**Driverless pallet stacker for utility stores**

**Who and why**
- Water and power utilities keep valves, cable and chemicals on heavy pallets in central stores, where night and weekend drivers are hard to find.
- They buy by tender, so bidders must show compliance, and the utility's own mechanics do the service.

**What it must do**
- Carry 3,000 kg, centred 500 mm ahead of the fork face, and lift it 2,500 mm.
- Take 800 × 1,200 and 1,000 × 1,200 mm pallets from the short side, through openings 100 mm high.
- Set a pallet down with no part of the truck beside it.
- Raise a full load to the top within 30 s.
- Travel at 1.25 m/s or more, empty and laden.
- Work a ten-hour day without charging: six pallets an hour, 80 m each way.

**Limits**
- Travelling: 3,150 mm long with forks, 1,250 mm wide, and 2,600 mm high for the doors.
- Empty mass: 4,000 kg.
- Dry halls, level concrete, 5 to 40 °C.

**Must fit**
- Existing charging docks: two sprung contacts press from the side, at 338 and 426 mm above the floor. Each is 80 mm long and 30 mm high. Allow 100 mm of stopping error either way, and 5 mm in height.
- ISO 3691-4 for driverless trucks.
- ISO 2328 fork mounting, so that stock forks can replace worn ones.

**Service**
- Drive and controls can be reached with the mast in place. The battery comes out with a workshop hoist.

**Cost and making**
- Middle of the market; 150 trucks a year.
- The maker is a welding shop for industrial trucks. Its milling table takes 1.2 m, and larger weldments get portable tools only. The volume doesn't pay for press tools or closed moulds.

The designer's answer:

**Where the load stands**

Nothing may stand beside the pallet, so a straddle stacker is out: the load must hang ahead of the front wheels. I place the load axle 131 mm behind the fork face. The rated load then tips with 3,000 × 0.631 = 1,890 kg m.

A fixed mast would be simplest, but with this wheelbase of 1,480 mm the truck measures 3,199 mm from fork tips to bumper, against 3,150. Taking 49 mm out of the wheelbase costs mass. I estimate a righting moment of 3,150 kg m from 3,600 kg, an arm of 0.875 m. At 0.826 m the same moment needs about 3,810 kg, still within the limit. I choose a mast that reaches all the same, for braking: bringing the rated load in adds about 10 kN to the 8 kN on the drive wheel, the only one that brakes. The mast runs out 500 mm to handle a pallet and comes in to travel, at 2,699 mm.

The estimated stability ratio is 3,150 / 1,890 = 1.67. It leaves about 8 kN on the rear wheel and 28 kN on each load wheel. Polyurethane 210 × 70 wheels carry half of that, so I buy cast polyamide ones. Flame-cut slabs make the counterweight. They are cheap and fill the space under the battery and beside the motor; those that aren't welded in can be hoisted singly.

**A mast that passes the door**

A single-stage mast must reach the upper carriage roller at full lift: 480 + 41 + 2,500 = 3,021 mm, too tall for the door. I nest two stages. Two rams lift the inner one by 1,250 mm, and chains over its sheaves lift the carriage twice as far. Lowered, the mast stands about 1.8 m high.

With 227 kg for carriage and forks and 210 kg for the inner mast, the rams need (2 × 3,227 + 210) × 9.81 = 65.4 kN. Two 50 mm bores give 3,927 mm², so 16.6 MPa, under a relief valve at 21. At 50 mm/s they take 11.8 L/min and 3.3 kW, which a 5 kW pump motor covers. Each BL644 chain pulls 15.8 kN and breaks at 97.9, a factor of 6.2.

The carriage rollers stand 375 mm apart. The load hangs 739 mm ahead of the chains, so each roller takes 29.4 × 0.739 / 0.375 / 2 = 29 kN, about 30 with the carriage's weight. That presses its track with some 920 MPa. Plain structural steel would dent, so uprights and leg channels are hot-rolled mast profiles with a certified yield of 450 MPa, sawn to length. At full lift the inner mast leans on rollers only 335 mm apart, with about 26 kN on each.

Welded masts aren't accurate, and these are too long for our table. Every roller stub therefore carries a bronze side pad on shims. The mast hangs by two pins in spherical bearings, in bolted and dowelled blocks, so neither weldment needs boring in line.

**Tilt and reach**

At full lift, 2° forward, I estimate 29 kN m about the trunnions. The tilt cylinder acts 800 mm below them. Its 63 mm bore gives 59 kN at 19 MPa, or 47 kN m.

The reach frame runs on four rollers, 660 mm apart, in the leg channels; a front one bears about 40 kN. Two cylinders of 40 mm bore and 25 mm rod pull 12 kN at 8 MPa. Rolling the mast and load should need under 2 kN; the rest covers side pads and dirt. Hoses and cables follow in an energy chain with a 100 mm radius, on a tray that also ties the legs.

**One wheel that drives, steers and brakes**

Three points of support keep the drive wheel on an uneven floor. The motor gives 21 N m, and 28:1 makes that about 560 N m after losses, or 3.3 kN at the tyre. Rolling 6,600 kg at 2 % takes 1.3 kN. Turning the wheel on the spot, under about 24 kN and with friction of 0.6, takes 0.6 × 24 × 0.135 / 4 = 0.49 kN m. The servo gives 3.2 × 50 × 6 = 960 N m before losses; I count on 700. The slewing ring's seat and the servo pillars' seats are milled in one set-up, while the deck is welded only to its rear slab and the steering stops, and still fits the table.

Only this wheel brakes. With the mast out and the load high it carries under 7 kN and skids, and no scanner sees the forks' path. So the safety controller allows 0.3 m/s forks first, and either way with the mast out or the forks raised over 300 mm. Full speed is for hood first, with the mast in.

**Power, dock and making**

A pallet move takes about 160 kJ of rolling and 82 kJ of lifting. At 70 % efficiency, 60 moves need 5.8 kWh, and the electronics about 2 more. The 48 V, 300 Ah battery holds 14.4. Its size also keeps a 400 A draw at 1.3 times its capacity. Two flush copper strips, 316 × 42 mm, face the dock. The 48 V cables stay in the body; a loom with the 24 V supply and the signals climbs the far post to the cabinet.

At 150 a year nearly everything is cut plate, bent sheet and turned bar, welded. The hood is the main exception: its double curves suit vacuum forming over one open mould. Drive unit, slewing ring, servo, pack, cylinders for reach and tilt, forks, bearings and nearly all the electronics are bought.

The chassis is welded and painted, then takes its slabs, wheels, controls and drive. The reach frame rolls into the legs. The complete mast is lowered onto it and bolted down, and the tray goes on before the truck takes any load. Battery, cabinet and covers follow. For service the hood comes off with two screws. The battery has four lifting eyes, all ahead of the cabinet.

**Against the brief**

- Payload and lift: 3,000 kg to 2 × 1,250 = 2,500 mm, met by calculation for the hydraulics, at 16.6 of 21 MPa. Stress and fatigue in the mast, the carriage and their welds aren't shown, and have to be worked out before release; stability to be tested. A load centred at 600 mm, as a full 1,200 mm pallet is, must be derated to 3,000 × 500 / 600 = 2,500 kg, which the forks' rating sets; tipping alone would allow about 2,590. The safety controller stops the lift above that weight, at 14.1 MPa in the rams, unless the order confirms a centre within 500 mm.
- Pallets: met. The forks are 50 mm thick, 8 mm off the floor and 458 mm across, which leaves 42 mm above them in a 100 mm opening. They are 1,200 mm long and end level with the pallet: at 1,330 mm they would stick out 130 mm, and could push a load standing behind it.
- Nothing beside the pallet: met with the mast out, when the load wheels end 131 − 105 = 26 mm behind the fork face.
- Lift time: 1,250 / 50 = 25 s of the 30 allowed, met by calculation.
- Speed: 1.44 m/s empty and hood first, against 1.25, met; the 80 m runs are driven that way. Forks first it creeps up to a pallet at 0.3, but even 10 m of that takes only 33 s of the 600 s there are for each pallet. No scanner looks ahead there, so the store must mark these approaches as hazard zones; the buyer has yet to agree to that. Laden is to be tested. With the mast in, the pallet must clear the wheel guards at 236 mm. At 290 mm of lift its underside is at 248, so the usable band below the 300 mm limit is narrow, and the sag of forks and mast must be worked out against those 12 mm.
- Ten-hour day: about 8 kWh of 14.4; to be tested.
- Travelling size: 2,699 × 1,096 × 2,298 mm, within 3,150 × 1,250 × 2,600, met.
- Mass: 3,600 kg estimated; to be weighed.
- Dock: met at nominal sizes, where the contacts sweep 280 × 40 mm on strips of 316 × 42. Only 1 mm is left above and below, which welding tolerance and tyre wear can use up, so the strips must become taller, both upward and downward, and the height is to be tested.
- ISO 3691-4: to be tested, once the performance levels of the safety functions are worked out. Mast motion waits until the scanners find both flanks empty, because the gap between mast and body is open.
- Stock forks: missed at full load. The lips are class 2A, which ends at 2,500 kg, so 3,000 kg needs our own proof-loaded forks. Class 3 lips would make the carriage 101 mm taller and heavier, ahead of the wheels. It must have them all the same, since a stock class 2 fork fits the present lips and would be overloaded; stability has to be worked out again.
- Service access: met for the drive; to be tested for the controllers low in the body, which the motor partly hides, and for the battery. With the mast run out it is hoisted over the front wall, where its top passes 29 mm under the posts' top plates and 37 mm under the cabinet, and whatever is left of its plugs must fit that gap.
- Temperature: to be tested.
- Price: not costed.

The model that follows still lacks the class 3 lips and the taller strips. It can't be released until it has them.

design.py (build123d, millimetres) builds the pieces and their assembly, and ends with product, the parts list, where each made piece names the folder of its shop programs. Its other words: bodies: what moves as one, the first standing still; joins: how the copies of a body hold; joints: a tree, each at 0 in the pose drawn; stops: copies that meet at the end of a range; loops: pins that close a linkage; couples: gears, screws, belts and cables; rolls: how it runs on the floor; cables: drawn only; order: each copy with the way it comes from, and how far; show: about six seconds of the product at work; along: threaded on before the wire is fixed; carries: the load of its use; yearly: how many are made in a year; spec: the ratings, loads, sizes and flows of such a product; drives: what moves each axis; tools: tool points with their payload; unit: two parts of one bought reducer or screw. Part 1 of 6:

FILE: design.py
"""Autonomous pallet stacker, 3,000 kg to 2,500 mm. x runs from the forks toward the hood; the near side is -y."""

import math
from functools import cache
from itertools import accumulate

from build123d import *


# Rating
PAYLOAD, LOAD_CENTRE, LIFT, REACH, TILT, STEER = 3000, 500, 2500, 500, (-2, 4), 90
STROKE = LIFT // 2

# Body and legs
SIDE_Y, SIDE_T, SKIRT_TOP, REAR_X = 400, 8, 305, 1720
INSIDE_Y = SIDE_Y - SIDE_T
LEG_X, LEG_Z, LEG_IN, LEG_OUT, LEG_WALL = (-50, 1500), (68, 194), 332, 430, 18
LEG_MID = sum(LEG_Z) / 2
AXLE_X, LOAD_WHEEL_D, LOAD_WHEEL_W, WHEEL_CHEEK_Y = 10, 210, 70, (505, 517)
AXLE_D = 40
WALL_X, BULKHEAD_X, BAY_Z, LID_Z = (860, 875), (1185, 1255), (237, 262), 998
SLAB_T, SLABS, SIDE_SLAB_T, SIDE_SLABS = 120, 3, 140, 4
BATTERY_Z = BAY_Z[1] + SLABS * SLAB_T
CONSOLE_X, CONSOLE_Z = (1185, 1337), 1135

# Drive and steering
STEER_X, DRIVE_D, DRIVE_W, DRIVE_RATIOS = 1490, 343, 135, (3.5, 8)
DECK_Z, RING_Z, RING_D, STEER_STOP = (400, 440), 437, 400, 95
MODULE, RING_TEETH, PINION_TEETH, PINION_ANGLE, SERVO_RATIO = 3, 114, 19, 300, 50
BACKLASH = 0.15
PINION_R = MODULE * (RING_TEETH + PINION_TEETH) / 2

# Reach frame
CHEEK_Y, RAIL_Y, FRAME_Z = (356, 386), (300, 330), (198, 223)
REACH_ROLLERS_X = (270, 930)
PIVOT_X, PIVOT_Z, BLOCK_X, BLOCK_Z = 216, 935, (144, 288), (888, 986)

# Mast
OUTER_X, OUTER_Y, OUTER_Z, OUTER_WALL = (34, 178), (277, 327), (70, 1730), 16
INNER_X, INNER_Y, INNER_Z, INNER_WALL = (18, 128), (222, 272), (52, 1795), 14
MAST_ROLLERS_Z, TOP_ROLLER_Z, CARRIAGE_ROLLERS_Z, ROLLER_PLAY = (100, 315), 1685, (105, 480), 0.5
HEAD_Z, HEAD_BAND_Z, UPPER_TIE_Z, MIDDLE_TIE_Z = (1739, 1789), 1689, (1455, 1485), (1020, 1050)
GUSSET_TOP = HEAD_BAND_Z - 4
RAM_X, RAM_Y, RAM_BORE, RAM_D, ROD_D = 90, 360, 50, 57, 40
SHEAVE_X, SHEAVE_Z, SHEAVE_R, CHAIN_Y = 178, 1640, 60, 199
CHAIN_W, CHAIN_H, CHAIN_GROOVE = 30.8, 18, 33

# Carriage and forks
# The lips have the sizes of ISO 2328 2A: 407 over them, 16 wide, with flanks of 20 degrees; the carriage is too low for class 3. Class 2 ends at
# 2,500 kg, so the rating holds only with the truck's own forks, whose hooks are made and proof-loaded for the full payload, as the lips are.
HOOK_X, HOOK_Z, BAR_X, LIP_W, LIP_ANGLE = (-71, -51), (84, 491), -26, 16, 20
FORK_Y, FORK_W, FORK_T, FORK_Z, FORK_L = 189, 80, 50, 8, 1200
FORK_FACE = HOOK_X[0] - FORK_T

# Cabinet and tower
CABINET_X, CABINET_Y, CABINET_Z, CABINET_R, CABINET_T = (1140, 1381), 389, (1406, 1799), 60, 2
ARCH_X, ARCH_TOP, LIDAR_X, BOX_TOP = (1196, 1284), 2061, 1267, 2241

PITCH = {3: 0.5, 4: 0.7, 5: 0.8, 6: 1, 8: 1.25, 10: 1.5, 12: 1.75, 16: 2, 20: 2.5}
CLEAR = {3: 3.4, 4: 4.5, 5: 5.5, 6: 6.6, 8: 9, 10: 11, 12: 13.5, 16: 17.5, 20: 22}
WAYS = {"+X": (1, 0, 0), "-X": (-1, 0, 0), "+Y": (0, 1, 0), "-Y": (0, -1, 0), "+Z": (0, 0, 1), "-Z": (0, 0, -1)}
CUT, HERE = Mode.SUBTRACT, [Location()]


# ---- Sketches


def outline(*corners):
    """A face through corners (u, v) or (u, v, radius)."""
    points, ends, edges = [Vector(*c[:2]) for c in corners], [], []
    for k, corner in enumerate(corners):
        p, radius = points[k], corner[2] if len(corner) > 2 else 0
        a, b = (points[k - 1] - p).normalized(), (points[(k + 1) % len(points)] - p).normalized()
        half = math.radians(a.get_angle(b)) / 2
        back = radius / math.tan(half) if radius else 0
        ends.append((p + a * back, radius and p + (a + b).normalized() * (radius / math.sin(half) - radius), p + b * back))
    for (start, middle, end), following in zip(ends, ends[1:] + ends[:1]):
        if middle:
            edges.append(Edge.make_three_point_arc(start, middle, end))
        if (following[0] - end).length > 1e-6:
            edges.append(Edge.make_line(end, following[0]))
    face = Face(Wire(edges))
    return face if face.normal_at().Z > 0 else -face


def rect(u0, u1, v0, v1, r=0):
    return outline((u0, v0, r), (u1, v0, r), (u1, v1, r), (u0, v1, r))


def disc(d, u=0, v=0):
    return Face(Wire.make_circle(d / 2, Plane((u, v, 0))))


def hexagon(flats):
    return outline(*[polar(flats / math.sqrt(3), 60 * k) for k in range(6)])


def strip(t, *corners):
    """The section of a sheet t thick whose middle runs through corners (u, v, inside radius)."""
    points, sides = [Vector(*c[:2]) for c in corners], {1: [], -1: []}
    ways = [(b - a).normalized() for a, b in zip(points, points[1:])]
    for p, corner, a, b in zip(points, corners, ways[:1] + ways, ways + ways[-1:]):
        shift = Vector(-a.Y - b.Y, a.X + b.X) * (t / 2 / (1 + a.dot(b)))
        for side, row in sides.items():
            radius = corner[2] + t * (side * a.cross(b).Z < 0) if len(corner) > 2 else 0
            row.append((p.X + side * shift.X, p.Y + side * shift.Y, radius))
    return outline(*sides[1], *sides[-1][::-1])


def mirrored(*corners, index=0):
    """The corners, and back again with that coordinate negated."""
    return [*corners, *[tuple(-v if k == index else v for k, v in enumerate(c)) for c in corners[::-1]]]


def channel(back, flange, wall):
    """A channel's section: its back lies on v = 0 and its flanges point to -v."""
    return outline(*mirrored((back / 2, 0), (back / 2, -flange), (back / 2 - wall, -flange), (back / 2 - wall, -wall)))


def gear(teeth):
    """Involute teeth of 20 degrees, the first on +u."""
    r, angle = MODULE * teeth / 2, math.radians(20)
    base, root, tip = r * math.cos(angle), r - 1.25 * MODULE, r + MODULE
    involute = lambda a: math.tan(a) - a
    half = lambda s: math.degrees((math.pi * MODULE / 2 - BACKLASH) / (2 * r) + involute(angle) - involute(math.acos(min(base / s, 1))))
    start = max(base, root)
    edges = []
    for k in range(teeth):
        a, following = 360 * k / teeth, 360 * (k + 1) / teeth
        for side in (-1, 1):
            edges.append(Edge.make_three_point_arc(*[polar(s, a + side * half(s)) for s in (start, (start + tip) / 2, tip)]))
            if root < base:
                edges.append(Edge.make_line(*[polar(s, a + side * half(s)) for s in (root, base)]))
        edges.append(Edge.make_line(polar(tip, a - half(tip)), polar(tip, a + half(tip))))
        edges.append(Edge.make_line(polar(root, a + half(root)), polar(root, following - half(root))))
    face = Face(Wire(edges))
    return face if face.normal_at().Z > 0 else -face


# ---- Places


def polar(r, angle, u=0, v=0):
    return u + r * math.cos(math.radians(angle)), v + r * math.sin(math.radians(angle))


def circle_of(count, d, start=0, u=0, v=0):
    return [polar(d / 2, start + 360 * k / count, u, v) for k in range(count)]


def grid(us, vs):
    return [(u, v) for u in us for v in vs]


def both(v):
    return -v, v


def spots(way, level, points):
    """Places on the face at that level which looks that way; points give the two other coordinates."""
    k = "XYZ".index(way[1])
    return [Location(Plane((*p[:k], level, *p[k:]), (0, 1, 0) if k == 0 else (1, 0, 0), WAYS[way])) for p in points]


def outward(y, points):
    """Places at -y and y, looking away from the middle."""
    return spots("-Y", -y, points) + spots("+Y", y, points)


def inward(y, points):
    return spots("+Y", -y, points) + spots("-Y", y, points)


def pair(y, x=0, z=0):
    return [Pos(x, -y, z), Pos(x, y, z)]


def flipped(z):
    """A plate on the far side, and the same one turned over on the near side."""
    return [Pos(0, 0, z) * Rot(180, 0, 0), Pos(0, 0, z)]


def within(frames, places):
    return [frame * place for frame in frames for place in places]


def raised(places, height):
    return within(places, [Pos(0, 0, height)])


# ---- Features, for use inside BuildPart


def slab(axis, low, high, sketch, mode=Mode.ADD):
    """Extrudes a sketch along X (drawn in y, z), Y (x, z) or Z (x, y)."""
    plane = {"X": Plane.YZ.offset(low), "Y": Plane.XZ.offset(-low), "Z": Plane.XY.offset(low)}[axis]
    extrude(plane * sketch, high - low, dir=WAYS["+" + axis], mode=mode)


def block(x0, x1, y0, y1, z0, z1, r=0, mode=Mode.ADD):
    slab("Z", z0, z1, rect(x0, x1, y0, y1, r), mode)


def turned(*corners, mode=Mode.ADD):
    """Revolves corners (diameter, z) or (diameter, z, radius) about Z."""
    revolve(Plane.XZ * outline(*[(c[0] / 2, *c[1:]) for c in corners]), Axis.Z, mode=mode)


def sleeve(outside, inside, z0, z1):
    turned((inside, z0), (outside, z0), (outside, z1), (inside, z1))


def bosses(places, d, height):
    with Locations(*places):
        Cylinder(d / 2, height, align=(Align.CENTER, Align.CENTER, Align.MIN))


def drill(places, d, depth):
    with Locations(*places):
        Cylinder(d / 2, depth, align=(Align.CENTER, Align.CENTER, Align.MAX), mode=CUT)


def drill_blind(places, d, depth):
    """A hole that ends in the drill's point."""
    drill(places, d, depth)
    with Locations(*raised(places, -depth)):
        Cone(0, d / 2, 0.3 * d, align=(Align.CENTER, Align.CENTER, Align.MAX), mode=CUT)


def countersink(places, d, sink, depth):
    with Locations(*places):
        CounterSinkHole(d / 2, sink / 2, depth, 90)


def tap_blind(places, m, depth):
    drill(places, m, depth)
    drill_blind(places, round(m - PITCH[m], 1), depth + 3 * PITCH[m])


def other_hand(piece):
    with BuildPart() as part:
        add(piece.mirror(Plane.XZ))
    return part.part


# ---- Standard parts

HEADS = {
    "ISO4762": {3: (5.5, 3), 4: (7, 4), 5: (8.5, 5), 6: (10, 6), 8: (13, 8), 10: (16, 10), 12: (18, 12), 16: (24, 16), 20: (30, 20)},
    "ISO7380": {3: (5.7, 1.65), 4: (7.6, 2.2), 5: (9.5, 2.75), 6: (10.5, 3.3), 8: (14, 4.4), 10: (17.5, 5.5)},
    "ISO4017": {8: (13, 5.3), 10: (16, 6.4), 12: (18, 7.5), 16: (24, 10), 20: (30, 12.5)},
}
NUTS = {10: (16, 8.4), 16: (24, 14.8), 20: (30, 18)}


@cache
def make_screw(standard, m, length):
    with BuildPart() as part:
        tip = min(0.12 * m, 0.6)
        turned((0, 0), (m, 0), (m, tip - length), (m - 2 * tip, -length), (0, -length))
        if standard in HEADS:
            d, high = HEADS[standard][m]
            if standard == "ISO4017":
                slab("Z", 0, high, hexagon(d))
            elif standard == "ISO4762":
                turned((0, 0), (d, 0), (d, 0.9 * high), (0.9 * d, high), (0, high))
                slab("Z", 0.45 * high, high, hexagon(0.8 * m), CUT)
            else:
                turned((0, 0), (d, 0), (d, 0.15 * high), (0.9 * d, 0.42 * high), (0.45 * d, high), (0, high))
                slab("Z", 0.4 * high, high, hexagon(0.6 * m), CUT)
    return part.part


@cache
def make_countersunk_screw(m, head, length):
    """ISO 10642, hanging from the top of its head."""
    with BuildPart() as part:
        turned((0, 0), (head, 0), (m, (m - head) / 2), (m, 0.6 - length), (m - 1.2, -length), (0, -length))
        slab("Z", -0.3 * m, 0, hexagon(0.625 * m), CUT)
    return part.part


@cache
def make_nut(m, flats, high):
    with BuildPart() as part:
        slab("Z", 0, high, hexagon(flats) - disc(m))
    return part.part


@cache
def make_ring(outside, inside, width):
    """A bearing's ring or a washer, standing on z = 0."""
    with BuildPart() as part:
        sleeve(outside, inside, 0, width)
    return part.part


@cache
def make_grommet(hole, wall):
    """Its flange lies on z = 0, and its barb behind the wall."""
    with BuildPart() as part:
        turned((hole - 3, 2), (hole + 4, 2), (hole + 4, 0), (hole, 0), (hole, -wall), (hole + 2, -wall), (hole - 1, -wall - 2), (hole - 3, -wall - 2))
    return part.part


@cache
def make_spacer(m, flats, length, stud):
    """A hexagon spacer with a stud below and a tapped hole above."""
    with BuildPart() as part:
        slab("Z", 0, length, hexagon(flats))
        slab("Z", -stud, 0, disc(m))
        drill([Pos(0, 0, length)], m, 3 * m)
    return part.part


def threads(places, d, depth, male=False, pitch=None):
    """A unit's threads, each from its place down to that depth."""
    return [{"male": male, "d": d, "pitch": pitch or PITCH[d], "from": list(p.position), "to": list((p * Pos(0, 0, -depth)).position)} for p in places]


# ---- Hood

# Each row: x, z of the rim, of the side band's edge and of the crown; y of the ridge and of the recess.
HOOD_WALL, HOOD_X = 3, 1340
HOOD_ROWS = [
    (1454, SKIRT_TOP, 1549, SKIRT_TOP, REAR_X, SKIRT_TOP, 240, 192),
    (1453, 490, 1549, 490, REAR_X, 490, 240, 206),
    (1448, 680, 1543, 680, 1693, 680, 246, 222),
    (1438, 860, 1517, 860, 1651, 860, 258, 235),
    (1424, 1000, 1489, 1000, 1602, 1000, 270, 248),
    (1414, 1065, 1468, 1078, 1563, 1092, 277, 255),
    (1396, 1102, 1441, 1130, 1514, 1146, 280, 258),
    (1370, 1119, 1394, 1146, 1440, 1162, 280, 258),
    (HOOD_X, 1126, HOOD_X, 1150, HOOD_X, 1168, 280, 258),
]
HOOD_RUNS = [
    [k / 20 for k in range(7)],
    [0.3, 0.5, 0.7, 0.9],
    [0.9 + k / 50 for k in range(16)],
    [1.2, 1.5, 1.8, 2.1, 2.4, 2.7, 3, 3.33, 3.7, 4.1, 4.55, 5, 5.4, 5.8, 6.2, 6.6, 7, 7.35, 7.7, 8],
]
RECESS_Z, RECESS_R, RECESS_DEEP, RECESS_FLANK = 478, 40, 11, 22
HOOD_TOE = 34
HOOD_SCREWS = grid(both(148), (369,))


def blend(rows, t):
    """The cubic B-spline over rows of numbers, at row t."""
    rows = [[2 * a - b for a, b in zip(rows[0], rows[1])], *rows, [2 * a - b for a, b in zip(rows[-1], rows[-2])]]
    k = min(max(int(t), 0), len(rows) - 4)
    s = t - k
    weights = ((1 - s) ** 3, 3 * s**3 - 6 * s * s + 4, -3 * s**3 + 3 * s * s + 3 * s + 1, s**3)
    return [sum(w * v for w, v in zip(weights, column)) / 6 for column in zip(*rows[k : k + 4])]


def hood_point(u, v):
    """The hood's skin at row u: v runs from -1 in the middle over 0 at the ridge to 9 at the rim."""
    x0, z0, x1, z1, x2, z2, ridge, recess = blend(HOOD_ROWS, u)
    rim, band, crown = Vector(x0 + HOOD_TOE * max(1 - u / 0.3, 0) ** 3, 0, z0), Vector(x1, 0, z1), Vector(x2, 0, z2)
    if v >= 0:
        flank = [(1, ridge - 8), (1, ridge), (0.96, ridge + 18), (0.86, 335), (0.72, 368), (0.42, 375), (0.2, 381), (0.12, 396)]
        net = [*((band + (crown - band) * f, y) for f, y in flank), (band + (rim - band).normalized() * 12, SIDE_Y - 2 + (u / 8) ** 2), (rim, SIDE_Y)]
        return Vector(blend([(p.X, y, p.Z) for p, y in net], v))
    y = (ridge - 8) * (1 + v)
    a, b = (blend(HOOD_ROWS, u + du)[4:6] for du in (-0.01, 0.01))
    inside = RECESS_R - math.hypot(max(abs(y) - recess + RECESS_R, 0), max(RECESS_Z + RECESS_R - z2, 0))
    s = min(max(inside / RECESS_FLANK, 0), 1)
    return crown + Vector(0, y, 0) - Vector(b[1] - a[1], 0, a[0] - b[0]).normalized() * (RECESS_DEEP * s * s * (3 - 2 * s))


@cache
def hood_points(u, depth):
    *_, ridge, recess = blend(HOOD_ROWS, u)
    across = [0, 50, 95, *(recess - k for k in (80, 62, 50, 42, 35, 29, 24, 20, 16, 12, 8, 4, 0, -4))]
    half = []
    for v in [*(y / (ridge - 8) - 1 for y in across), *(k / 2 for k in range(19))]:
        normal = (hood_point(u, v + 0.002) - hood_point(u, v - 0.002)).cross(hood_point(u + 0.002, v) - hood_point(u - 0.002, v))
        p = hood_point(u, v) - normal.normalized() * depth
        half.append(Vector(HOOD_X if u == 8 else p.X, p.Y, SKIRT_TOP if u == 0 else p.Z))
    return [Vector(p.X, -p.Y, p.Z) for p in half[:0:-1]] + half


def hood_line(u, depth):
    """The curve across the hood at row u, so deep under its skin."""
    row = hood_points(3, 0)
    return Edge.make_spline(hood_points(round(u, 3), depth), parameters=[0, *accumulate((b - a).length for a, b in zip(row, row[1:]))])


def hood_section(u):
    outer, inner = hood_line(u, 0), hood_line(u, HOOD_WALL)
    return Wire([outer, Edge.make_line(outer @ 1, inner @ 1), inner, Edge.make_line(inner @ 0, outer @ 0)])


def hood_loft(section):
    skin = [face for run in HOOD_RUNS for face in Shell.make_loft([section(u) for u in run]).faces()]
    return Solid(Shell([*skin, Face(section(0)), Face(section(8))]))


@cache
def make_hood():
    with BuildPart() as part:
        add(hood_loft(hood_section))
        drill(spots("+X", REAR_X + 5, HOOD_SCREWS), CLEAR[8], 15)
    return part.part


@cache
def make_hood_hook():
    """Glued under the hood's top; its tongue slides under the console."""
    under = [hood_points(u, HOOD_WALL + 0.1)[35] for u in (7.95, 7.7, 7.45)]
    low = CONSOLE_Z - 3.3
    with BuildPart() as part:
        slab("Y", -20, 20, outline(*[(p.X, p.Z) for p in under], (under[-1].X, low - 8, 6), (CONSOLE_X[1] - 20, low - 8), (CONSOLE_X[1] - 20, low - 3), (CONSOLE_X[1] - 12, low), (under[0].X, low, 2)))
    return part.part


# ---- Chassis

POST_BOLTS, LOOM_X, LOOM_Z = grid((1120, 1307), (1056, 1098)), 1250, 1070
BUMPER_Z = (LEG_Z[0] - 8, LEG_Z[0])
CHEEK_BOLTS_X, CHEEK_MID_Y = (900, 1380), (SIDE_Y + LEG_OUT) / 2
TRAY_T, TRAY_SCREWS_X = 6, (1000, 1040, 1080, 1240)
SKIRT_X, SKIRT_T = 1500, 6
SKIRT_SCREWS = grid(both(138), (118, 282))
STAY_X, STAY_Y, STAY_BOLT_Y = (1694, REAR_X - SKIRT_T), (120, 238), 218
CHARGE_X, CHARGE_Z, CHARGE_Y = (793, 1213), (286, 478), -460
CHARGE_SCREWS = grid((872, 1122), (382,))
CHIMNEY_X = 1078
SHOULDER_Y, SHOULDER_AT, SHOULDER_SLOPE, SHOULDER_L = -297, (800, 1063), 10, 380
STOP_SCREWS = grid((REACH_ROLLERS_X[0] - 71,), (LEG_MID - 20, LEG_MID + 20))
TIE_RODS, SIDE_RODS = grid((990,), both(362)), grid((1310, 1440), (-300,))
LID_SCREWS = grid((sum(WALL_X) / 2,), (-250, 45, 340))
BATTERY_X, BATTERY_Y, BATTERY_TOP = (WALL_X[1] + 4, BULKHEAD_X[0] - 4), 378, LID_Z - 5
BATTERY_SCREWS, BATTERY_EYES = grid((BATTERY_X[0] + 18, BATTERY_X[1] - 18), both(BATTERY_Y - 13)), grid((960, 1100), both(280))
# The plugs on the battery's top, under the shoulder: the middle of each in x and y, its length, width and height
BATTERY_PLUGS = {"main": (1118, -345, 50, 50, 34), "charge": (1064, -327, 44, 36, 34), "signal": (1165, -314, 24, 14, 26)}
SLAB_EYES, SIDE_SLAB_EYE = grid((1030,), both(200)), [(1395, -300)]  # tapped for lifting eyes
RING_BOLTS = circle_of(8, 370, PINION_ANGLE + 22.5, STEER_X)
PILLARS = [polar(r, PINION_ANGLE + a, STEER_X) for r, a in ((236, -18), (285, 0), (236, 18))]
PILLAR_SPIGOT = (14, 6)
PACK_BOLTS, PACK_SINK = grid((250, 347), (815, 855)), 22.4
DECK_HOLE = (1294, 152)
REACH_EYES_X, REACH_CYLINDER_Y, REACH_CYLINDER_Z = (315, 1475), 255, 165
CONSOLE_SCREWS = grid((1202, 1324), (-376,)) + grid((1202, 1324), (376,))
ANGLE_SENSOR, ANGLE_SENSOR_SCREWS = Pos(STEER_X, 0, DECK_Z[1]) * Rot(0, 0, 210), grid((222,), both(22))
ENCODER_SCREWS, REACH_ENCODER = grid(both(28), (0,)), [spots("-X", 1296, [(-150, 210)])[0] * Rot(0, 0, 180)]
REAR_SLAB_Z, SWING_D = (230, DECK_Z[0]), 410
STOP_LUG, STOP_Z = (92, 180), (355, DECK_Z[0])
# Units on the bulkhead: middle y, middle z, width, height, depth, terminals in a row
BULKHEAD_UNITS = {
    "traction": (-120, 875, 150, 210, 60, 5),
    "pump": (45, 875, 150, 210, 60, 5),
    "steering": (-135, 660, 120, 160, 45, 3),
    "converter": (-20, 660, 80, 160, 45, 2),
    "contactor": (80, 710, 90, 80, 50, 3),
    "fuse": (80, 615, 90, 60, 35, 3),
    "branch": (-150, 545, 90, 50, 30, 2),
    "hub": (10, 540, 220, 70, 20, 11),
}


def unit_screws(y, z, width, height, *_):
    """Two screws at opposite corners of a unit's base plate."""
    return [(y - width / 2 + 10, z - height / 2 + 8), (y + width / 2 - 10, z + height / 2 - 8)]


def unit_terminals(y, z, width, height, depth, count):
    """One row of terminals or plugs on a unit's face, or two on a tall one."""
    return grid([y + width * ((k + 0.5) / count - 0.5) for k in range(count)], (z - 25, z + 25) if height > 120 else (z,))


BULKHEAD_SCREWS = [p for unit in BULKHEAD_UNITS.values() for p in unit_screws(*unit)]
STRAP_SCREWS, LEG_TAB_SCREWS = [(-478, 100)], grid((150,), (82, 100))


def side_plate(*front):
    """A side plate with that front and top edge; its rear edge follows the hood's rim."""
    rear = [(1336, 1124), (1405, 1104, 90), (1439, 830, 1500), (1451, 520, 2000), (1451, SKIRT_TOP - 3, 42), (SKIRT_X, SKIRT_TOP - 3)]
    with BuildPart() as part:
        slab("Y", -SIDE_T / 2, SIDE_T / 2, outline((700, LEG_Z[1]), (706, 420, 2000), *front, *rear, (SKIRT_X, LEG_Z[1])))
        drill(spots("+Y", SIDE_T / 2, POST_BOLTS), CLEAR[10], SIDE_T)
    return part.part


@cache
def make_near_side_plate():
    with BuildPart() as part:
        add(side_plate((762, 975, 200), SHOULDER_AT, polar(346, SHOULDER_SLOPE, *SHOULDER_AT)))
        drill(spots("+Y", SIDE_T / 2, CHARGE_SCREWS), 6, SIDE_T)
        drill(spots("+Y", SIDE_T / 2, [(CHIMNEY_X, CHARGE_SCREWS[0][1])]), 44, SIDE_T)
    return part.part


@cache
def make_far_side_plate():
    """Low ahead of the post, level with the battery lid."""
    with BuildPart() as part:
        add(side_plate((764, LID_Z, 40), (1085, LID_Z, 20), (1092, 1120, 15), (1140, 1123)))
        drill(spots("+Y", SIDE_T / 2, [(LOOM_X, LOOM_Z)]), 44, SIDE_T)
    return part.part


@cache
def make_leg_channel():
    with BuildPart() as part:
        slab("X", *LEG_X, channel(LEG_Z[1] - LEG_Z[0], SIDE_Y - LEG_IN, LEG_WALL).rotate(Axis.Z, -90))
        drill(spots("+Y", 0, [(x, z - LEG_MID) for x, z in STOP_SCREWS]), 12, LEG_WALL)
    return part.part


@cache
def make_leg_cheek():
    t = LEG_OUT - SIDE_Y
    nose = [(122, LEG_Z[1]), (122, 228, 17), (-8, 228), (-62, 170, 60), (-62, 45, 45), (90, 45, 30), (120, LEG_Z[0])]
    with BuildPart() as part:
        slab("Y", -t / 2, t / 2, outline((1424, LEG_Z[0], 8), (1442, 262, 25), (1000, LEG_Z[1], 3500), *nose))
        drill(spots("+Y", t / 2, [(AXLE_X, LOAD_WHEEL_D / 2)]), AXLE_D, t)
        drill(spots("+Y", t / 2, LEG_TAB_SCREWS), 5, t)
        tap_blind(spots("-Z", LEG_Z[0], grid(CHEEK_BOLTS_X + TRAY_SCREWS_X, (0,))), 10, 24)
    return part.part


@cache
def make_wheel_cheek():
    """Carries the outer end of a load wheel's axle."""
    t = WHEEL_CHEEK_Y[1] - WHEEL_CHEEK_Y[0]
    with BuildPart() as part:
        slab("Y", -t / 2, t / 2, outline((122, 228, 17), (-20, 228, 30), (-82, 165, 95), (-82, 20, 84), (122, 20, 70)))
        drill(spots("+Y", t / 2, [(AXLE_X, LOAD_WHEEL_D / 2)]), AXLE_D, t)
        drill(spots("+Y", t / 2, [(AXLE_X + u, LOAD_WHEEL_D / 2 + v) for u, v in CAP_SCREWS]), 8, t)
        slab("Y", -t / 2, t / 2, outline((-6, 50), (24, 32, 40), (62, 50)), CUT)  # lets out the dirt that the wheel throws in
    return part.part


@cache
def make_wheel_bridge():
    """Ties the two cheeks together under the guard, with bevel welds all round"""
    t = WHEEL_CHEEK_Y[0] - LEG_OUT
    with BuildPart() as part:
        slab("Y", -t / 2, t / 2, outline((122, 228, 17), (48, 228), (122, 153)))
    return part.part


def wheel_guard():
    with BuildPart() as part:
        slab("Y", CHEEK_Y[1] + 4, WHEEL_CHEEK_Y[1] - 5, strip(8, (-8, 232), (126, 232, 17), (126, 70)))
        block(100, 140, LEG_IN, LEG_OUT, 60, LEG_Z[1], mode=CUT)
    return part.part


@cache
def make_near_wheel_guard():
    with BuildPart() as part:
        add(other_hand(wheel_guard()))
        drill(spots("+X", 130, STRAP_SCREWS), 6, 8)
    return part.part


@cache
def make_far_wheel_guard():
    return wheel_guard()


@cache
def make_static_strap():
    """Conductive rubber that trails on the floor."""
    with BuildPart() as part:
        slab("X", 130, 134, outline((-484, 116, 4), (-458, 108, 4), (-506, 1), (-534, 1)))
        drill(spots("+X", 134, STRAP_SCREWS), CLEAR[6], 4)
    return part.part


@cache
def make_toe_tab():
    with BuildPart() as part:
        slab("X", 140, 160, strip(3, (-LEG_OUT - 1.5, 110), (-LEG_OUT - 1.5, 34, 3), (-LEG_OUT - 22, 34)))
        drill(spots("-Y", -LEG_OUT - 3, LEG_TAB_SCREWS), CLEAR[5], 3)
    return part.part


@cache
def make_front_wall():
    """With the mast in, it stays 25 from the reach frame: the gap of ISO 13854 for a finger."""
    with BuildPart() as part:
        slab("X", *WALL_X, rect(-INSIDE_Y, INSIDE_Y, BAY_Z[1], LID_Z))
        tap_blind(spots("+Z", LID_Z, LID_SCREWS), 6, 14)
    return part.part


@cache
def make_bay_floor():
    with BuildPart() as part:
        block(WALL_X[1], BULKHEAD_X[0], -INSIDE_Y, INSIDE_Y, *BAY_Z)
        drill(spots("+Z", BAY_Z[1], TIE_RODS), 20, 25)
    return part.part


@cache
def make_bulkhead():
    """Part of the counterweight, and the controllers' heat sink. The hydraulic pack hangs on it by its valve block."""
    with BuildPart() as part:
        slab("X", *BULKHEAD_X, rect(-INSIDE_Y, INSIDE_Y, BAY_Z[0], LID_Z))
        tap_blind(spots("+X", BULKHEAD_X[1], BULKHEAD_SCREWS), 6, 14)
        countersink(spots("-X", BULKHEAD_X[0], PACK_BOLTS), CLEAR[10], PACK_SINK, BULKHEAD_X[1] - BULKHEAD_X[0])
    return part.part


@cache
def make_drive_deck():
    """The slewing ring's seat and the pillars' seats are milled in one set-up, once the rear slab is welded under it and while nothing stands on it."""
    edge = mirrored((BULKHEAD_X[1], INSIDE_Y), (1440, INSIDE_Y), (1500, 385), (1650, 350, 30), (STAY_X[1] - 2, STAY_Y[1]), index=1)
    top, t = DECK_Z[1], DECK_Z[1] - DECK_Z[0]
    with BuildPart() as part:
        slab("Z", *DECK_Z, outline(*edge) - disc(330, STEER_X) - disc(66, *DECK_HOLE) - rect(BULKHEAD_X[0], DECK_HOLE[0], DECK_HOLE[1] - 33, DECK_HOLE[1] + 33))
        slab("Z", RING_Z, top, disc(RING_D, STEER_X), CUT)
        drill(spots("+Z", top, RING_BOLTS + PILLARS), 10, t)
        drill(spots("+Z", top, PILLARS), PILLAR_SPIGOT[0], PILLAR_SPIGOT[1] + 1)
        drill(spots("+Z", top, SIDE_RODS), 20, t)
        drill(within([ANGLE_SENSOR], spots("+Z", 0, ANGLE_SENSOR_SCREWS)), 8, t)
    return part.part


@cache
def make_steering_stop():
    """Under the deck: the gearbox's lug meets it 5 degrees past the steering range"""
    u, (low, high) = -STOP_LUG[0], STOP_Z
    with BuildPart() as part:
        slab("Z", (low - high) / 2, (high - low) / 2, outline((u, 140), (u, STOP_LUG[1]), (u - 38, 154), (u - 38, 108)))
    return part.part


@cache
def make_reach_lug():
    """Welded to the side plate, and all round to the rear slab above it."""
    reach, t = INSIDE_Y - REACH_CYLINDER_Y, REAR_SLAB_Z[0] - FRAME_Z[0]
    with BuildPart() as part:
        slab("Z", 0, t, outline(*mirrored((32, -32, 30), (32, reach - 60), (24, reach))))
        drill([Pos(0, 0, t)], 20, t)
    return part.part


@cache
def make_rear_reach_stop():
    with BuildPart() as part:
        block(0, 25, -15, 15, -30, 30)
    return part.part


@cache
def make_front_reach_stop():
    with BuildPart() as part:
        slab("Y", -10, 10, rect(REACH_ROLLERS_X[0] - 95, REACH_ROLLERS_X[0] - 45, LEG_MID - 40, LEG_MID + 40, 4))
        drill(spots("+Y", 10, STOP_SCREWS), CLEAR[12], 20)
    return part.part


SKIRT_LINE = [(SKIRT_X, SIDE_Y - 3), (1562, SIDE_Y - 3, 30), (1604, 376, 30), (1672, 370, 40), (REAR_X - 3, STAY_Y[1] + 1)]


def skirt_hole(side):
    """Where a scanner's cable leaves the skirt."""
    a, b = (Vector(p[0], side * p[1], 166) for p in SKIRT_LINE[3:])
    out = (b - a).normalized().cross(Vector(0, 0, -side))
    return Location(Plane(a + (b - a) * 0.42 + out * SKIRT_T / 2, z_dir=out))


@cache
def make_far_skirt():
    with BuildPart() as part:
        slab("Z", LEG_Z[0], SKIRT_TOP - 3, strip(SKIRT_T, *SKIRT_LINE))
        drill([skirt_hole(1)], 18, SKIRT_T)
    return part.part


@cache
def make_near_skirt():
    return other_hand(make_far_skirt())


@cache
def make_far_skirt_stay():
    """Hangs from the deck and carries the skirt door, the hood and the bumper."""
    with BuildPart() as part:
        slab("X", *STAY_X, outline((STAY_Y[0], DECK_Z[0]), (STAY_Y[0], 102, 5), (198, 102, 10), (198, LEG_Z[0]), (STAY_Y[1], LEG_Z[0]), (STAY_Y[1], DECK_Z[0])))
        drill(spots("+X", STAY_X[1], [*SKIRT_SCREWS[2:], HOOD_SCREWS[1]]), 8, 20)
        tap_blind(spots("-Z", LEG_Z[0], [(sum(STAY_X) / 2, STAY_BOLT_Y)]), 10, 20)
    return part.part


@cache
def make_near_skirt_stay():
    return other_hand(make_far_skirt_stay())


@cache
def make_skirt_door():
    with BuildPart() as part:
        slab("X", STAY_X[1], REAR_X, outline(*mirrored((STAY_Y[1] - 2, SKIRT_TOP - 3, 3), (STAY_Y[1] - 2, 98, 3), (112, 98, 10), (90, 120, 10))))
        drill(spots("+X", REAR_X, SKIRT_SCREWS), CLEAR[8], SKIRT_T)
    return part.part


VISOR_Z, VISOR_LEG_Y = (226, 232), 265


@cache
def make_visor():
    """Shields a corner scanner from above."""
    t = VISOR_Z[1] - VISOR_Z[0]
    with BuildPart() as part:
        slab("Z", -t / 2, t / 2, outline((SKIRT_X + 5, SIDE_Y - 3), (1540, 508, 10), (1872, 512, 62), (1786, 362, 60), (1752, VISOR_LEG_Y), (1708, VISOR_LEG_Y), *SKIRT_LINE[3:0:-1]))
        slab("Z", -t / 2, t / 2, strip(SKIRT_T, *SKIRT_LINE), CUT)
    return part.part


@cache
def make_visor_leg():
    with BuildPart() as part:
        slab("Y", -2, 2, rect(1711.3, 1750, LEG_Z[0] + 2, VISOR_Z[0]))
    return part.part


SHOULDER = Pos(SHOULDER_AT[0], 0, SHOULDER_AT[1]) * Rot(0, -SHOULDER_SLOPE, 0)
SHOULDER_LINE = [(-SIDE_Y + 2, 1.25), (-SIDE_Y + 30, 20, 3), (SHOULDER_Y - 1.5, 20, 3), (SHOULDER_Y - 1.5, -140)]


@cache
def make_shoulder():
    """Stands on the battery lid, and covers the leads along the near side."""
    drop = lambda u: (LID_Z + 2 - SHOULDER_AT[1] - u * math.sin(math.radians(SHOULDER_SLOPE))) / math.cos(math.radians(SHOULDER_SLOPE))
    with BuildPart() as part:
        slab("X", 0, SHOULDER_L, strip(3, *SHOULDER_LINE))
        slab("Y", SHOULDER_Y - 5, SHOULDER_Y + 5, outline((0, drop(0)), (SHOULDER_L, drop(SHOULDER_L)), (SHOULDER_L, -150), (0, -150)), CUT)
    return part.part


@cache
def make_shoulder_end():
    with BuildPart() as part:
        slab("X", 0, 3, outline((1 - INSIDE_Y, -64), (1 - INSIDE_Y, 3.9), (-SIDE_Y + 30.6, 18.4), (SHOULDER_Y - 3, 18.4, 3), (SHOULDER_Y - 3, -64)))
    return part.part


@cache
def make_console_lug():
    with BuildPart() as part:
        slab("Z", -5, 5, outline((1192, INSIDE_Y), (1192, 364, 4), (1212, 364, 4), (1212, 382, 4), (1313, 382, 4), (1313, 364, 4), (1335, 364, 4), (1335, INSIDE_Y)))
        drill(spots("+Z", 5, CONSOLE_SCREWS[2:]), 5, 10)
    return part.part


# ---- Load wheels

WHEELS = outward((LEG_OUT + WHEEL_CHEEK_Y[0] - LOAD_WHEEL_W) / 2, [(AXLE_X, LOAD_WHEEL_D / 2)])
HUB_CAPS = outward(WHEEL_CHEEK_Y[1], [(AXLE_X, LOAD_WHEEL_D / 2)])
CAP_SCREWS, HUB_D = circle_of(2, 76, 90), 130
LOAD_WHEEL = "cast polyamide load wheel 210x70 for 40 kN, on a steel hub, with two sealed bearings 6308 and a spacer tube"


@cache
def make_load_wheel():
    """Cast polyamide, as each wheel bears 28 kN laden, twice the rating of polyurethane at this size."""
    w, d = LOAD_WHEEL_W, LOAD_WHEEL_D
    with BuildPart() as part:
        turned((HUB_D, 0), (d, 0, 4), (d, w, 4), (HUB_D, w))
    return part.part


@cache
def make_wheel_hub():
    """The steel hub with the bearings' outer rings"""
    w = LOAD_WHEEL_W
    with BuildPart() as part:
        turned((65.06, 0), (HUB_D, 0), (HUB_D, w), (65.06, w), (65.06, w - 23), (58, w - 23), (58, 23), (65.06, 23))
    return part.part


@cache
def make_wheel_spacer():
    """The bearings' inner rings with their spacer tube, which stands between the cheeks"""
    w, end = LOAD_WHEEL_W, 2.25
    with BuildPart() as part:
        turned((AXLE_D, -end), (52, -end), (52, 0), (65, 0), (65, 22.9), (52, 22.9), (52, w - 22.9), (65, w - 22.9), (65, w), (52, w), (52, w + end), (AXLE_D, w + end))
    return part.part


@cache
def make_wheel_axle():
    """Lies in both cheeks, and is drawn out by the hub cap, which is screwed to it"""
    d, length = AXLE_D - 0.03, WHEEL_CHEEK_Y[1] - SIDE_Y - 2
    with BuildPart() as part:
        turned((0, -length), (d - 4, -length), (d, 3 - length), (d, -0.5), (d - 1, 0), (0, 0))
        tap_blind(HERE, 8, 18)
    return part.part


@cache
def make_hub_cap():
    with BuildPart() as part:
        turned((14, 17), (34, 17), (36, 16), (36, 8), (102, 8), (104, 7), (104, 0), (CLEAR[8], 0), (CLEAR[8], 8), (14, 8))
        drill(spots("+Z", 8, CAP_SCREWS), CLEAR[8], 8)
        drill(spots("+Z", 8, circle_of(2, 76)), 6, 8)
    return part.part


# ---- Counterweight and battery


def front_slab():
    with BuildPart() as part:
        slab("Z", 0, SLAB_T, rect(WALL_X[1] + 3, BULKHEAD_X[0] - 3, -INSIDE_Y + 3, INSIDE_Y - 3, 10))
        for side in (-1, 1):
            block(POST_BOLTS[0][0] - 20, POST_BOLTS[0][0] + 20, side * BATTERY_Y, side * (SIDE_Y + 20), 0, SLAB_T, r=8, mode=CUT)  # passes the posts' nuts
        block(CHIMNEY_X - 33, CHIMNEY_X + 33, -SIDE_Y - 20, -335, 0, SLAB_T, r=15, mode=CUT)  # for the charge leads
        drill(spots("+Z", SLAB_T, TIE_RODS), CLEAR[20], SLAB_T)
        tap_blind(spots("+Z", SLAB_T, SLAB_EYES), 16, 30)
    return part.part


@cache
def make_counterweight_slab():
    return front_slab()


@cache
def make_battery_slab():
    with BuildPart() as part:
        add(front_slab())
        tap_blind(spots("+Z", SLAB_T, BATTERY_SCREWS), 10, 22)
    return part.part


@cache
def make_side_slab():
    """Balances the hydraulic pack on the other side. Its wing reaches back past the steering servo."""
    front, outside = BULKHEAD_X[1] + 8, 8 - INSIDE_Y
    edge = [(front, -212, 10), (front, outside, 10), (1480, outside, 20), (1555, -350, 10), (1555, -280, 10), (1490, -270, 15), (1490, -212, 10)]
    with BuildPart() as part:
        slab("Z", 0, SIDE_SLAB_T, outline(*edge))
        drill(spots("+Z", SIDE_SLAB_T, SIDE_RODS), CLEAR[20], SIDE_SLAB_T)
        tap_blind(spots("+Z", SIDE_SLAB_T, SIDE_SLAB_EYE), 12, 24)
    return part.part


@cache
def make_rear_slab():
    """Hangs under the deck, round the room that the drive unit swings in."""
    edge = mirrored((BULKHEAD_X[1], INSIDE_Y), (1500, INSIDE_Y), (1645, 356, 30), (1670, 280), (1690, 200), (1690, 120, 10), (1600, 120), index=1)
    with BuildPart() as part:
        slab("Z", *REAR_SLAB_Z, outline(*edge) - disc(SWING_D, STEER_X) - rect(1264, 1400, 115, 190, 25))
    return part.part


@cache
def make_heel_slab():
    with BuildPart() as part:
        slab("Z", -75, 75, outline((1512, 208, 10), (1680, 150, 10), (1664, 280), (1640, 350, 30), (1512, 382, 10)))
    return part.part


@cache
def make_corner_slab():
    with BuildPart() as part:
        slab("Y", 210, 350, outline((1485, DECK_Z[1]), (1640, DECK_Z[1]), (1636, 680, 400), (1565, 970, 15), (1485, 970, 15)))
    return part.part


SLAB_TOPS = spots("+Z", BATTERY_Z, TIE_RODS) + spots("+Z", DECK_Z[1] + SIDE_SLABS * SIDE_SLAB_T, SIDE_RODS)


@cache
def make_battery():
    """14.4 kWh in 83 L: four rows of four cells of 174 x 72 x 207, with management, fuses and relay above them.
    It ends ahead of the console. Once its three plugs are drawn, it is hoisted over the front wall by four eyes, which all lie ahead of the cabinet."""
    top = BATTERY_TOP - BATTERY_Z
    with BuildPart() as part:
        block(*BATTERY_X, -BATTERY_Y, BATTERY_Y, 0, top, r=6)
        for x, y in BATTERY_SCREWS:
            block(x - 20, x + 20, y - 14, y + 14, 8, top, mode=CUT)
        for x, y in TIE_RODS:
            block(x - 23, x + 23, y - 23, y + 23, 0, 30, mode=CUT)
        for x, y, long, wide, high in BATTERY_PLUGS.values():
            block(x - long / 2, x + long / 2, y - wide / 2, y + wide / 2, top, top + high, r=3)
        drill(spots("+Z", 8, BATTERY_SCREWS), CLEAR[10], 8)
        drill(spots("+Z", top, BATTERY_EYES), 10, 18)
    return part.part


@cache
def make_battery_lid():
    """Screwed down in front; its rear edge slides under the console."""
    with BuildPart() as part:
        block(WALL_X[0], BULKHEAD_X[1] - 3, SHOULDER_Y - 8, INSIDE_Y - 2, LID_Z, LID_Z + 2, r=4)
        drill(spots("+Z", LID_Z + 2, LID_SCREWS), CLEAR[6], 2)
    return part.part


# ---- Charging contacts

CHARGE_MID = Pos(sum(CHARGE_X) / 2, 0, sum(CHARGE_Z) / 2)
CHARGE_W, CHARGE_H, CHARGE_T, CHARGE_BEVEL = CHARGE_X[1] - CHARGE_X[0], CHARGE_Z[1] - CHARGE_Z[0], 18, 14
CHARGE_FACE = CHARGE_MID * Pos(0, CHARGE_Y, 0) * Rot(90, 0, 0)
STRIPS, STRIP_SIZE, STRIP_STUDS = grid((-8,), both(44)), (316, 42, 8), grid(both(135), (0,))
SLEEVE_D, SLEEVE_FLANGE = 14, 3
STUDS = [(u + du, v + dv) for u, v in STRIPS for du, dv in STRIP_STUDS]


@cache
def make_charge_box_half():
    u, v = CHARGE_W / 2, CHARGE_H / 2
    with BuildPart() as part:
        slab("Y", CHARGE_Y, -SIDE_Y, strip(3, (-u, v - 1.5), (u - 1.5, v - 1.5, 3), (u - 1.5, 3 - v)))
    return part.part


@cache
def make_charge_face():
    u, v, run = CHARGE_W / 2, CHARGE_H / 2, CHARGE_BEVEL * math.sqrt(3)
    screws = spots("+Z", CHARGE_T, [(x - sum(CHARGE_X) / 2, 0) for x, _ in CHARGE_SCREWS])
    with BuildPart() as part:
        block(-u, u, -v, v, 0, CHARGE_T - CHARGE_BEVEL)
        loft([Plane.XY.offset(CHARGE_T - CHARGE_BEVEL) * rect(-u, u, -v, v), Plane.XY.offset(CHARGE_T) * rect(run - u, u - run, run - v, v - run)])
        long, wide, deep = STRIP_SIZE
        for x, y in STRIPS:
            block(x - long / 2 - 0.3, x + long / 2 + 0.3, y - wide / 2 - 0.3, y + wide / 2 + 0.3, CHARGE_T - deep, CHARGE_T, r=6.3, mode=CUT)
        drill(screws, CLEAR[6], CHARGE_T)
        drill(spots("+Z", CHARGE_T, STUDS), SLEEVE_D + 0.5, CHARGE_T)
    return part.part


@cache
def make_charge_strip():
    long, wide, t = STRIP_SIZE
    with BuildPart() as part:
        block(-long / 2, long / 2, -wide / 2, wide / 2, 0, t, r=6)
        drill(spots("+Z", t, STRIP_STUDS), 6, t)
    return part.part


@cache
def make_charge_sleeve():
    """The screw clamps lug, sleeve and strip together, so that neither its force nor the current passes the plastic"""
    long = CHARGE_T - STRIP_SIZE[2]
    with BuildPart() as part:
        turned((CLEAR[6], -long), (SLEEVE_D - 1, -long), (SLEEVE_D, 0.5 - long), (SLEEVE_D, 0), (19, 0), (19, SLEEVE_FLANGE), (CLEAR[6], SLEEVE_FLANGE))
    return part.part


CHARGE_SLEEVES = within([CHARGE_FACE], spots("-Z", 0, STUDS))

CHARGE_WASHERS = raised(CHARGE_SLEEVES, SLEEVE_FLANGE) + spots("-Y", CHARGE_Y - CHARGE_T, CHARGE_SCREWS)


# ---- Bumper and corner scanners

BUMPER_X, BUMPER_Y, BUMPER_R = (850, 1852), 522, 85
BUMPER_BOLTS = grid(CHEEK_BOLTS_X, both(CHEEK_MID_Y)) + grid((sum(STAY_X) / 2,), both(STAY_BOLT_Y))
SCANNERS = [Pos(1766, side * 420, BUMPER_Z[1]) * Rot(0, 0, side * 45) for side in (-1, 1)]
BUMPER_HOLES = grid((1800,), (*both(215), *both(290)))
STAND_SCREWS, SCANNER_SCREWS = grid((6,), both(17)), grid(both(18), (125,))


@cache
def make_bumper_plate():
    gap, inner = LEG_OUT + 14, [(BUMPER_X[0], SIDE_Y, 5), (940, SIDE_Y, 5)]
    inner += [(965, gap, 15), (1315, gap, 15), (1340, SIDE_Y, 5), (1420, SIDE_Y, 5), (1450, gap, 15), (1560, gap, 40), (1690, 390, 50), (1738, 262, 10)]
    inner += [(1688, 240, 5), (1688, 198, 5), (1740, 190, 10)]
    with BuildPart() as part:
        slab("Z", *BUMPER_Z, outline(*mirrored((BUMPER_X[1], BUMPER_Y, BUMPER_R), (BUMPER_X[0], BUMPER_Y), *inner, index=1)))
        drill(spots("+Z", BUMPER_Z[1], BUMPER_BOLTS), CLEAR[10], 8)
        drill(within(SCANNERS, spots("+Z", 0, STAND_SCREWS)), 6, 8)
        drill(spots("+Z", BUMPER_Z[1], BUMPER_HOLES), 9, 8)
    return part.part


@cache
def make_safety_edge():
    rim = [e for e in rect(BUMPER_X[0] - 200, BUMPER_X[1], -BUMPER_Y, BUMPER_Y, BUMPER_R).edges() if e.center().X > 1700]
    rim += [Edge.make_line((BUMPER_X[0], y), (BUMPER_X[1] - BUMPER_R, y)) for y in both(BUMPER_Y)]
    low = BUMPER_Z[0]
    section = outline((BUMPER_Y - 18, low), (BUMPER_Y, low), (BUMPER_Y, low + 8), (BUMPER_Y + 26, low + 8, 14), (BUMPER_Y + 26, low - 24, 14), (BUMPER_Y - 18, low - 24, 4))
    with BuildPart() as part:
        sweep(Plane.YZ.offset(BUMPER_X[0]) * section, Wire(rim))
    return part.part


@cache
def make_scanner_stand():
    with BuildPart() as part:
        slab("Y", -33, 33, strip(3, (34, 1.5), (-31.5, 1.5, 3), (-31.5, 150)))
        drill(spots("+Z", 3, STAND_SCREWS), CLEAR[6], 3)
        drill(spots("+X", -30, SCANNER_SCREWS), CLEAR[4], 3)
        drill(spots("+X", -30, [(0, 98)]), 16, 3)
    return part.part


@cache
def make_scanner_fender():
    with BuildPart() as part:
        slab("Z", 3, 36, strip(2, *mirrored((-12, 31), (32, 31, 8), index=1)))
    return part.part


@cache
def make_scanner():
    with BuildPart() as part:
        block(-30, 30, -30, 30, 76, 144, r=4)
        block(-22, 22, -20, 20, 144, 152, r=4)
        drill(spots("-X", -30, SCANNER_SCREWS), 4, 8)
        slab("X", 28, 30, rect(-17, 17, 90, 110, 2), CUT)  # the status display
        drill(spots("+X", 30, grid(both(17), (132,))), 5, 2)
    return part.part


@cache
def make_scanner_window():
    with BuildPart() as part:
        turned((0, 46), (44, 46, 3), (52, 76), (0, 76))
    return part.part


# ---- Drive unit and steering, about the steering axis

DRIVE = [Pos(STEER_X, 0, 0)]
AXLE_Z, LAYSHAFT_Y = DRIVE_D / 2, 104
FLANGE_Z, GEAR_Z, GEAR_T = RING_Z + 4, RING_Z + 44, 25
GEAR_BOLTS, MOTOR_SCREWS, WHEEL_BOLTS = circle_of(8, 285, 22.5), circle_of(4, 208, 45), circle_of(6, 100, 0, 0, AXLE_Z)
MOTOR_TOP = FLANGE_Z + 306
BRAKE_SCREWS = circle_of(3, 132, 30)
SERVO = [Pos(*polar(PINION_R, PINION_ANGLE, STEER_X), 0) * Rot(0, 0, PINION_ANGLE)]
SERVO_PLATE_Z, REDUCER_SCREWS, SERVO_SCREWS = (522, 534), circle_of(4, 100, 45), circle_of(4, 96, 45)
REDUCER_TOP, SERVO_SHAFT_D, RING_BORE, REDUCER_SPIGOT = 640, 22, 250, 60
PINION_BORE, PINION_HUB, PINION_H, KEYWAY_TO = SERVO_SHAFT_D + 0.02, 42, 38, 13.8
TRACTION_GEARBOX = "helical and spiral bevel gearbox 28:1 in oil, with taper roller bearings, lip seals, spigot and stop lug"
TRACTION_MOTOR = "AC induction motor 48 V 5 kW, 21 N m rated, 60 N m peak, splined shaft, with thermistor"
STEERING_REDUCER = "planetary reducer 50:1, frame 90, keyed shaft"
STEERING_SERVO = "servo motor 48 V 1 kW, 3.2 N m, with holding brake and absolute encoder"


@cache
def make_slewing_ring_outer():
    z, d = RING_Z, RING_D - 0.06
    with BuildPart() as part:
        turned((330.1, z), (d - 2, z), (d, z + 1), (d, z + 40), (330.1, z + 40), (330.1, z + 30), (342.1, z + 22), (330.1, z + 14))
        drill(spots("+Z", z + 40, [(x - STEER_X, y) for x, y in RING_BOLTS]), CLEAR[10], 40)
    return part.part


@cache
def make_slewing_ring_inner():
    with BuildPart() as part:
        turned((RING_BORE, FLANGE_Z), (330, FLANGE_Z), (330, RING_Z + 14), (342, RING_Z + 22), (330, RING_Z + 30), (330, GEAR_Z), (RING_BORE, GEAR_Z))
        drill(spots("+Z", GEAR_Z, GEAR_BOLTS), CLEAR[10], 40)
    return part.part


@cache
def make_gearbox_case():
    """Its spigot centres both the slewing ring and the ring gear."""
    spigot = RING_BORE - 0.05
    with BuildPart() as part:
        slab("Z", FLANGE_Z - 22, FLANGE_Z, disc(315))
        turned((234, FLANGE_Z), (spigot, FLANGE_Z), (spigot, GEAR_Z + 6), (spigot - 2, GEAR_Z + 7), (234, GEAR_Z + 7))
        slab("Z", 395, FLANGE_Z - 22, disc(200))
        slab("Z", 348, 395, disc(130) + disc(184, 0, LAYSHAFT_Y))
        block(-STOP_LUG[0], STOP_LUG[0], LAYSHAFT_Y, STOP_LUG[1], 352, 395)
        slab("Y", 78, 150, disc(236, 0, AXLE_Z) + outline(*mirrored((85, AXLE_Z), (60, 350))))
        slab("Y", 30, 78, disc(140, 0, AXLE_Z))
        slab("Z", 356, 388, disc(56) + disc(166, 0, LAYSHAFT_Y), CUT)
        slab("Z", 388, FLANGE_Z, disc(30.06), CUT)
        slab("Z", 240, 356, disc(30.06, 0, LAYSHAFT_Y), CUT)
        slab("Y", 88, 140, disc(208, 0, AXLE_Z), CUT)
        slab("Y", 30, 88, disc(60.06, 0, AXLE_Z), CUT)
        drill(spots("+Z", FLANGE_Z, GEAR_BOLTS), 10, 22)
        drill(spots("+Z", FLANGE_Z, MOTOR_SCREWS), 8, 18)
    return part.part


@cache
def make_gearbox_input():
    with BuildPart() as part:
        turned((0, 356.2), (46, 356.2), (46, 387.8), (30, 387.8), (30, FLANGE_Z - 2), (20, FLANGE_Z - 2), (20, 400), (0, 400))
    return part.part


@cache
def make_gearbox_layshaft():
    with BuildPart() as part:
        turned((0, 245), (22, 245), (28, 272), (28, 280), (30, 280), (30, 356.2), (161, 356.2), (161, 387.8), (0, 387.8))
    return part.part


@cache
def make_gearbox_output():
    with BuildPart() as part:
        slab("Y", -8, 119, disc(60, 0, AXLE_Z))
        slab("Y", 12, 29.8, disc(130, 0, AXLE_Z))
        slab("Y", 88.2, 100, disc(80, 0, AXLE_Z))
        slab("Y", 119, 136, disc(200, 0, AXLE_Z))
        drill(spots("-Y", 12, WHEEL_BOLTS), 12, 17)
    return part.part


@cache
def make_drive_wheel_rim():
    w = DRIVE_W / 2
    with BuildPart() as part:
        turned((60.1, -8), (255, -8, 8), (268, -w), (290, -w), (290, w), (268, w), (255, 12, 8), (60.1, 12))
        drill(spots("+Z", 12, circle_of(6, 100)), CLEAR[12], 20)
    return part.part


@cache
def make_drive_tyre():
    w = DRIVE_W / 2
    with BuildPart() as part:
        turned((290, -w), (DRIVE_D, 3 - w, 8), (DRIVE_D, w - 3, 8), (290, w))
    return part.part


@cache
def make_ring_gear():
    with BuildPart() as part:
        slab("Z", 0, GEAR_T, gear(RING_TEETH) - disc(RING_BORE))
        drill(spots("+Z", GEAR_T, GEAR_BOLTS), CLEAR[10], GEAR_T)
    return part.part


@cache
def make_traction_stator():
    z = FLANGE_Z
    with BuildPart() as part:
        turned((20.06, z), (230, z), (230, z + 14), (172, z + 14), (172, MOTOR_TOP), (20.06, MOTOR_TOP), (20.06, MOTOR_TOP - 25), (101, MOTOR_TOP - 25), (101, z + 25), (20.06, z + 25))
        slab("Z", z + 80, MOTOR_TOP - 30, outline(*[polar(r, 15 * k + a) for k in range(24) for r, a in ((85, -3), (93, -1), (93, 1), (85, 3))]) - disc(160))
        block(-118, -80, -45, 45, MOTOR_TOP - 90, MOTOR_TOP - 20, r=5)
        drill(spots("+Z", z + 14, MOTOR_SCREWS), CLEAR[8], 14)
        drill(spots("+Z", MOTOR_TOP, BRAKE_SCREWS), 6, 14)
    return part.part


@cache
def make_traction_rotor():
    low, high = FLANGE_Z + 25.2, MOTOR_TOP - 25.2
    with BuildPart() as part:
        turned((0, 404), (20, 404), (20, low), (40, low), (40, low + 25), (100, low + 25), (100, high - 25), (40, high - 25), (40, high), (20, high), (20, MOTOR_TOP + 66), (0, MOTOR_TOP + 66))
    return part.part


@cache
def make_brake():
    with BuildPart() as part:
        turned((60, 0), (150, 0), (150, 8), (144, 8), (144, 16), (150, 16), (150, 50), (64, 50), (64, 76, 4), (0, 76), (0, 68), (21, 68), (21, 18), (118, 18), (118, 7), (60, 7))
        drill(spots("+Z", 50, BRAKE_SCREWS), CLEAR[6], 50)
    return part.part


@cache
def make_brake_disc():
    with BuildPart() as part:
        sleeve(115, 20, 7.3, 17.7)
    return part.part


@cache
def make_servo_pillar():
    """Its spigots locate the servo plate on the deck, and so set the gears' centres."""
    (d, long), top = PILLAR_SPIGOT, SERVO_PLATE_Z[0] - DECK_Z[1]
    fit = d - 0.03
    with BuildPart() as part:
        turned((10.5, -long), (fit - 1, -long), (fit, 0.5 - long), (fit, 0), (25, 0), (25, top), (fit, top), (fit, top + long - 0.5), (fit - 1, top + long), (10.5, top + long))
    return part.part
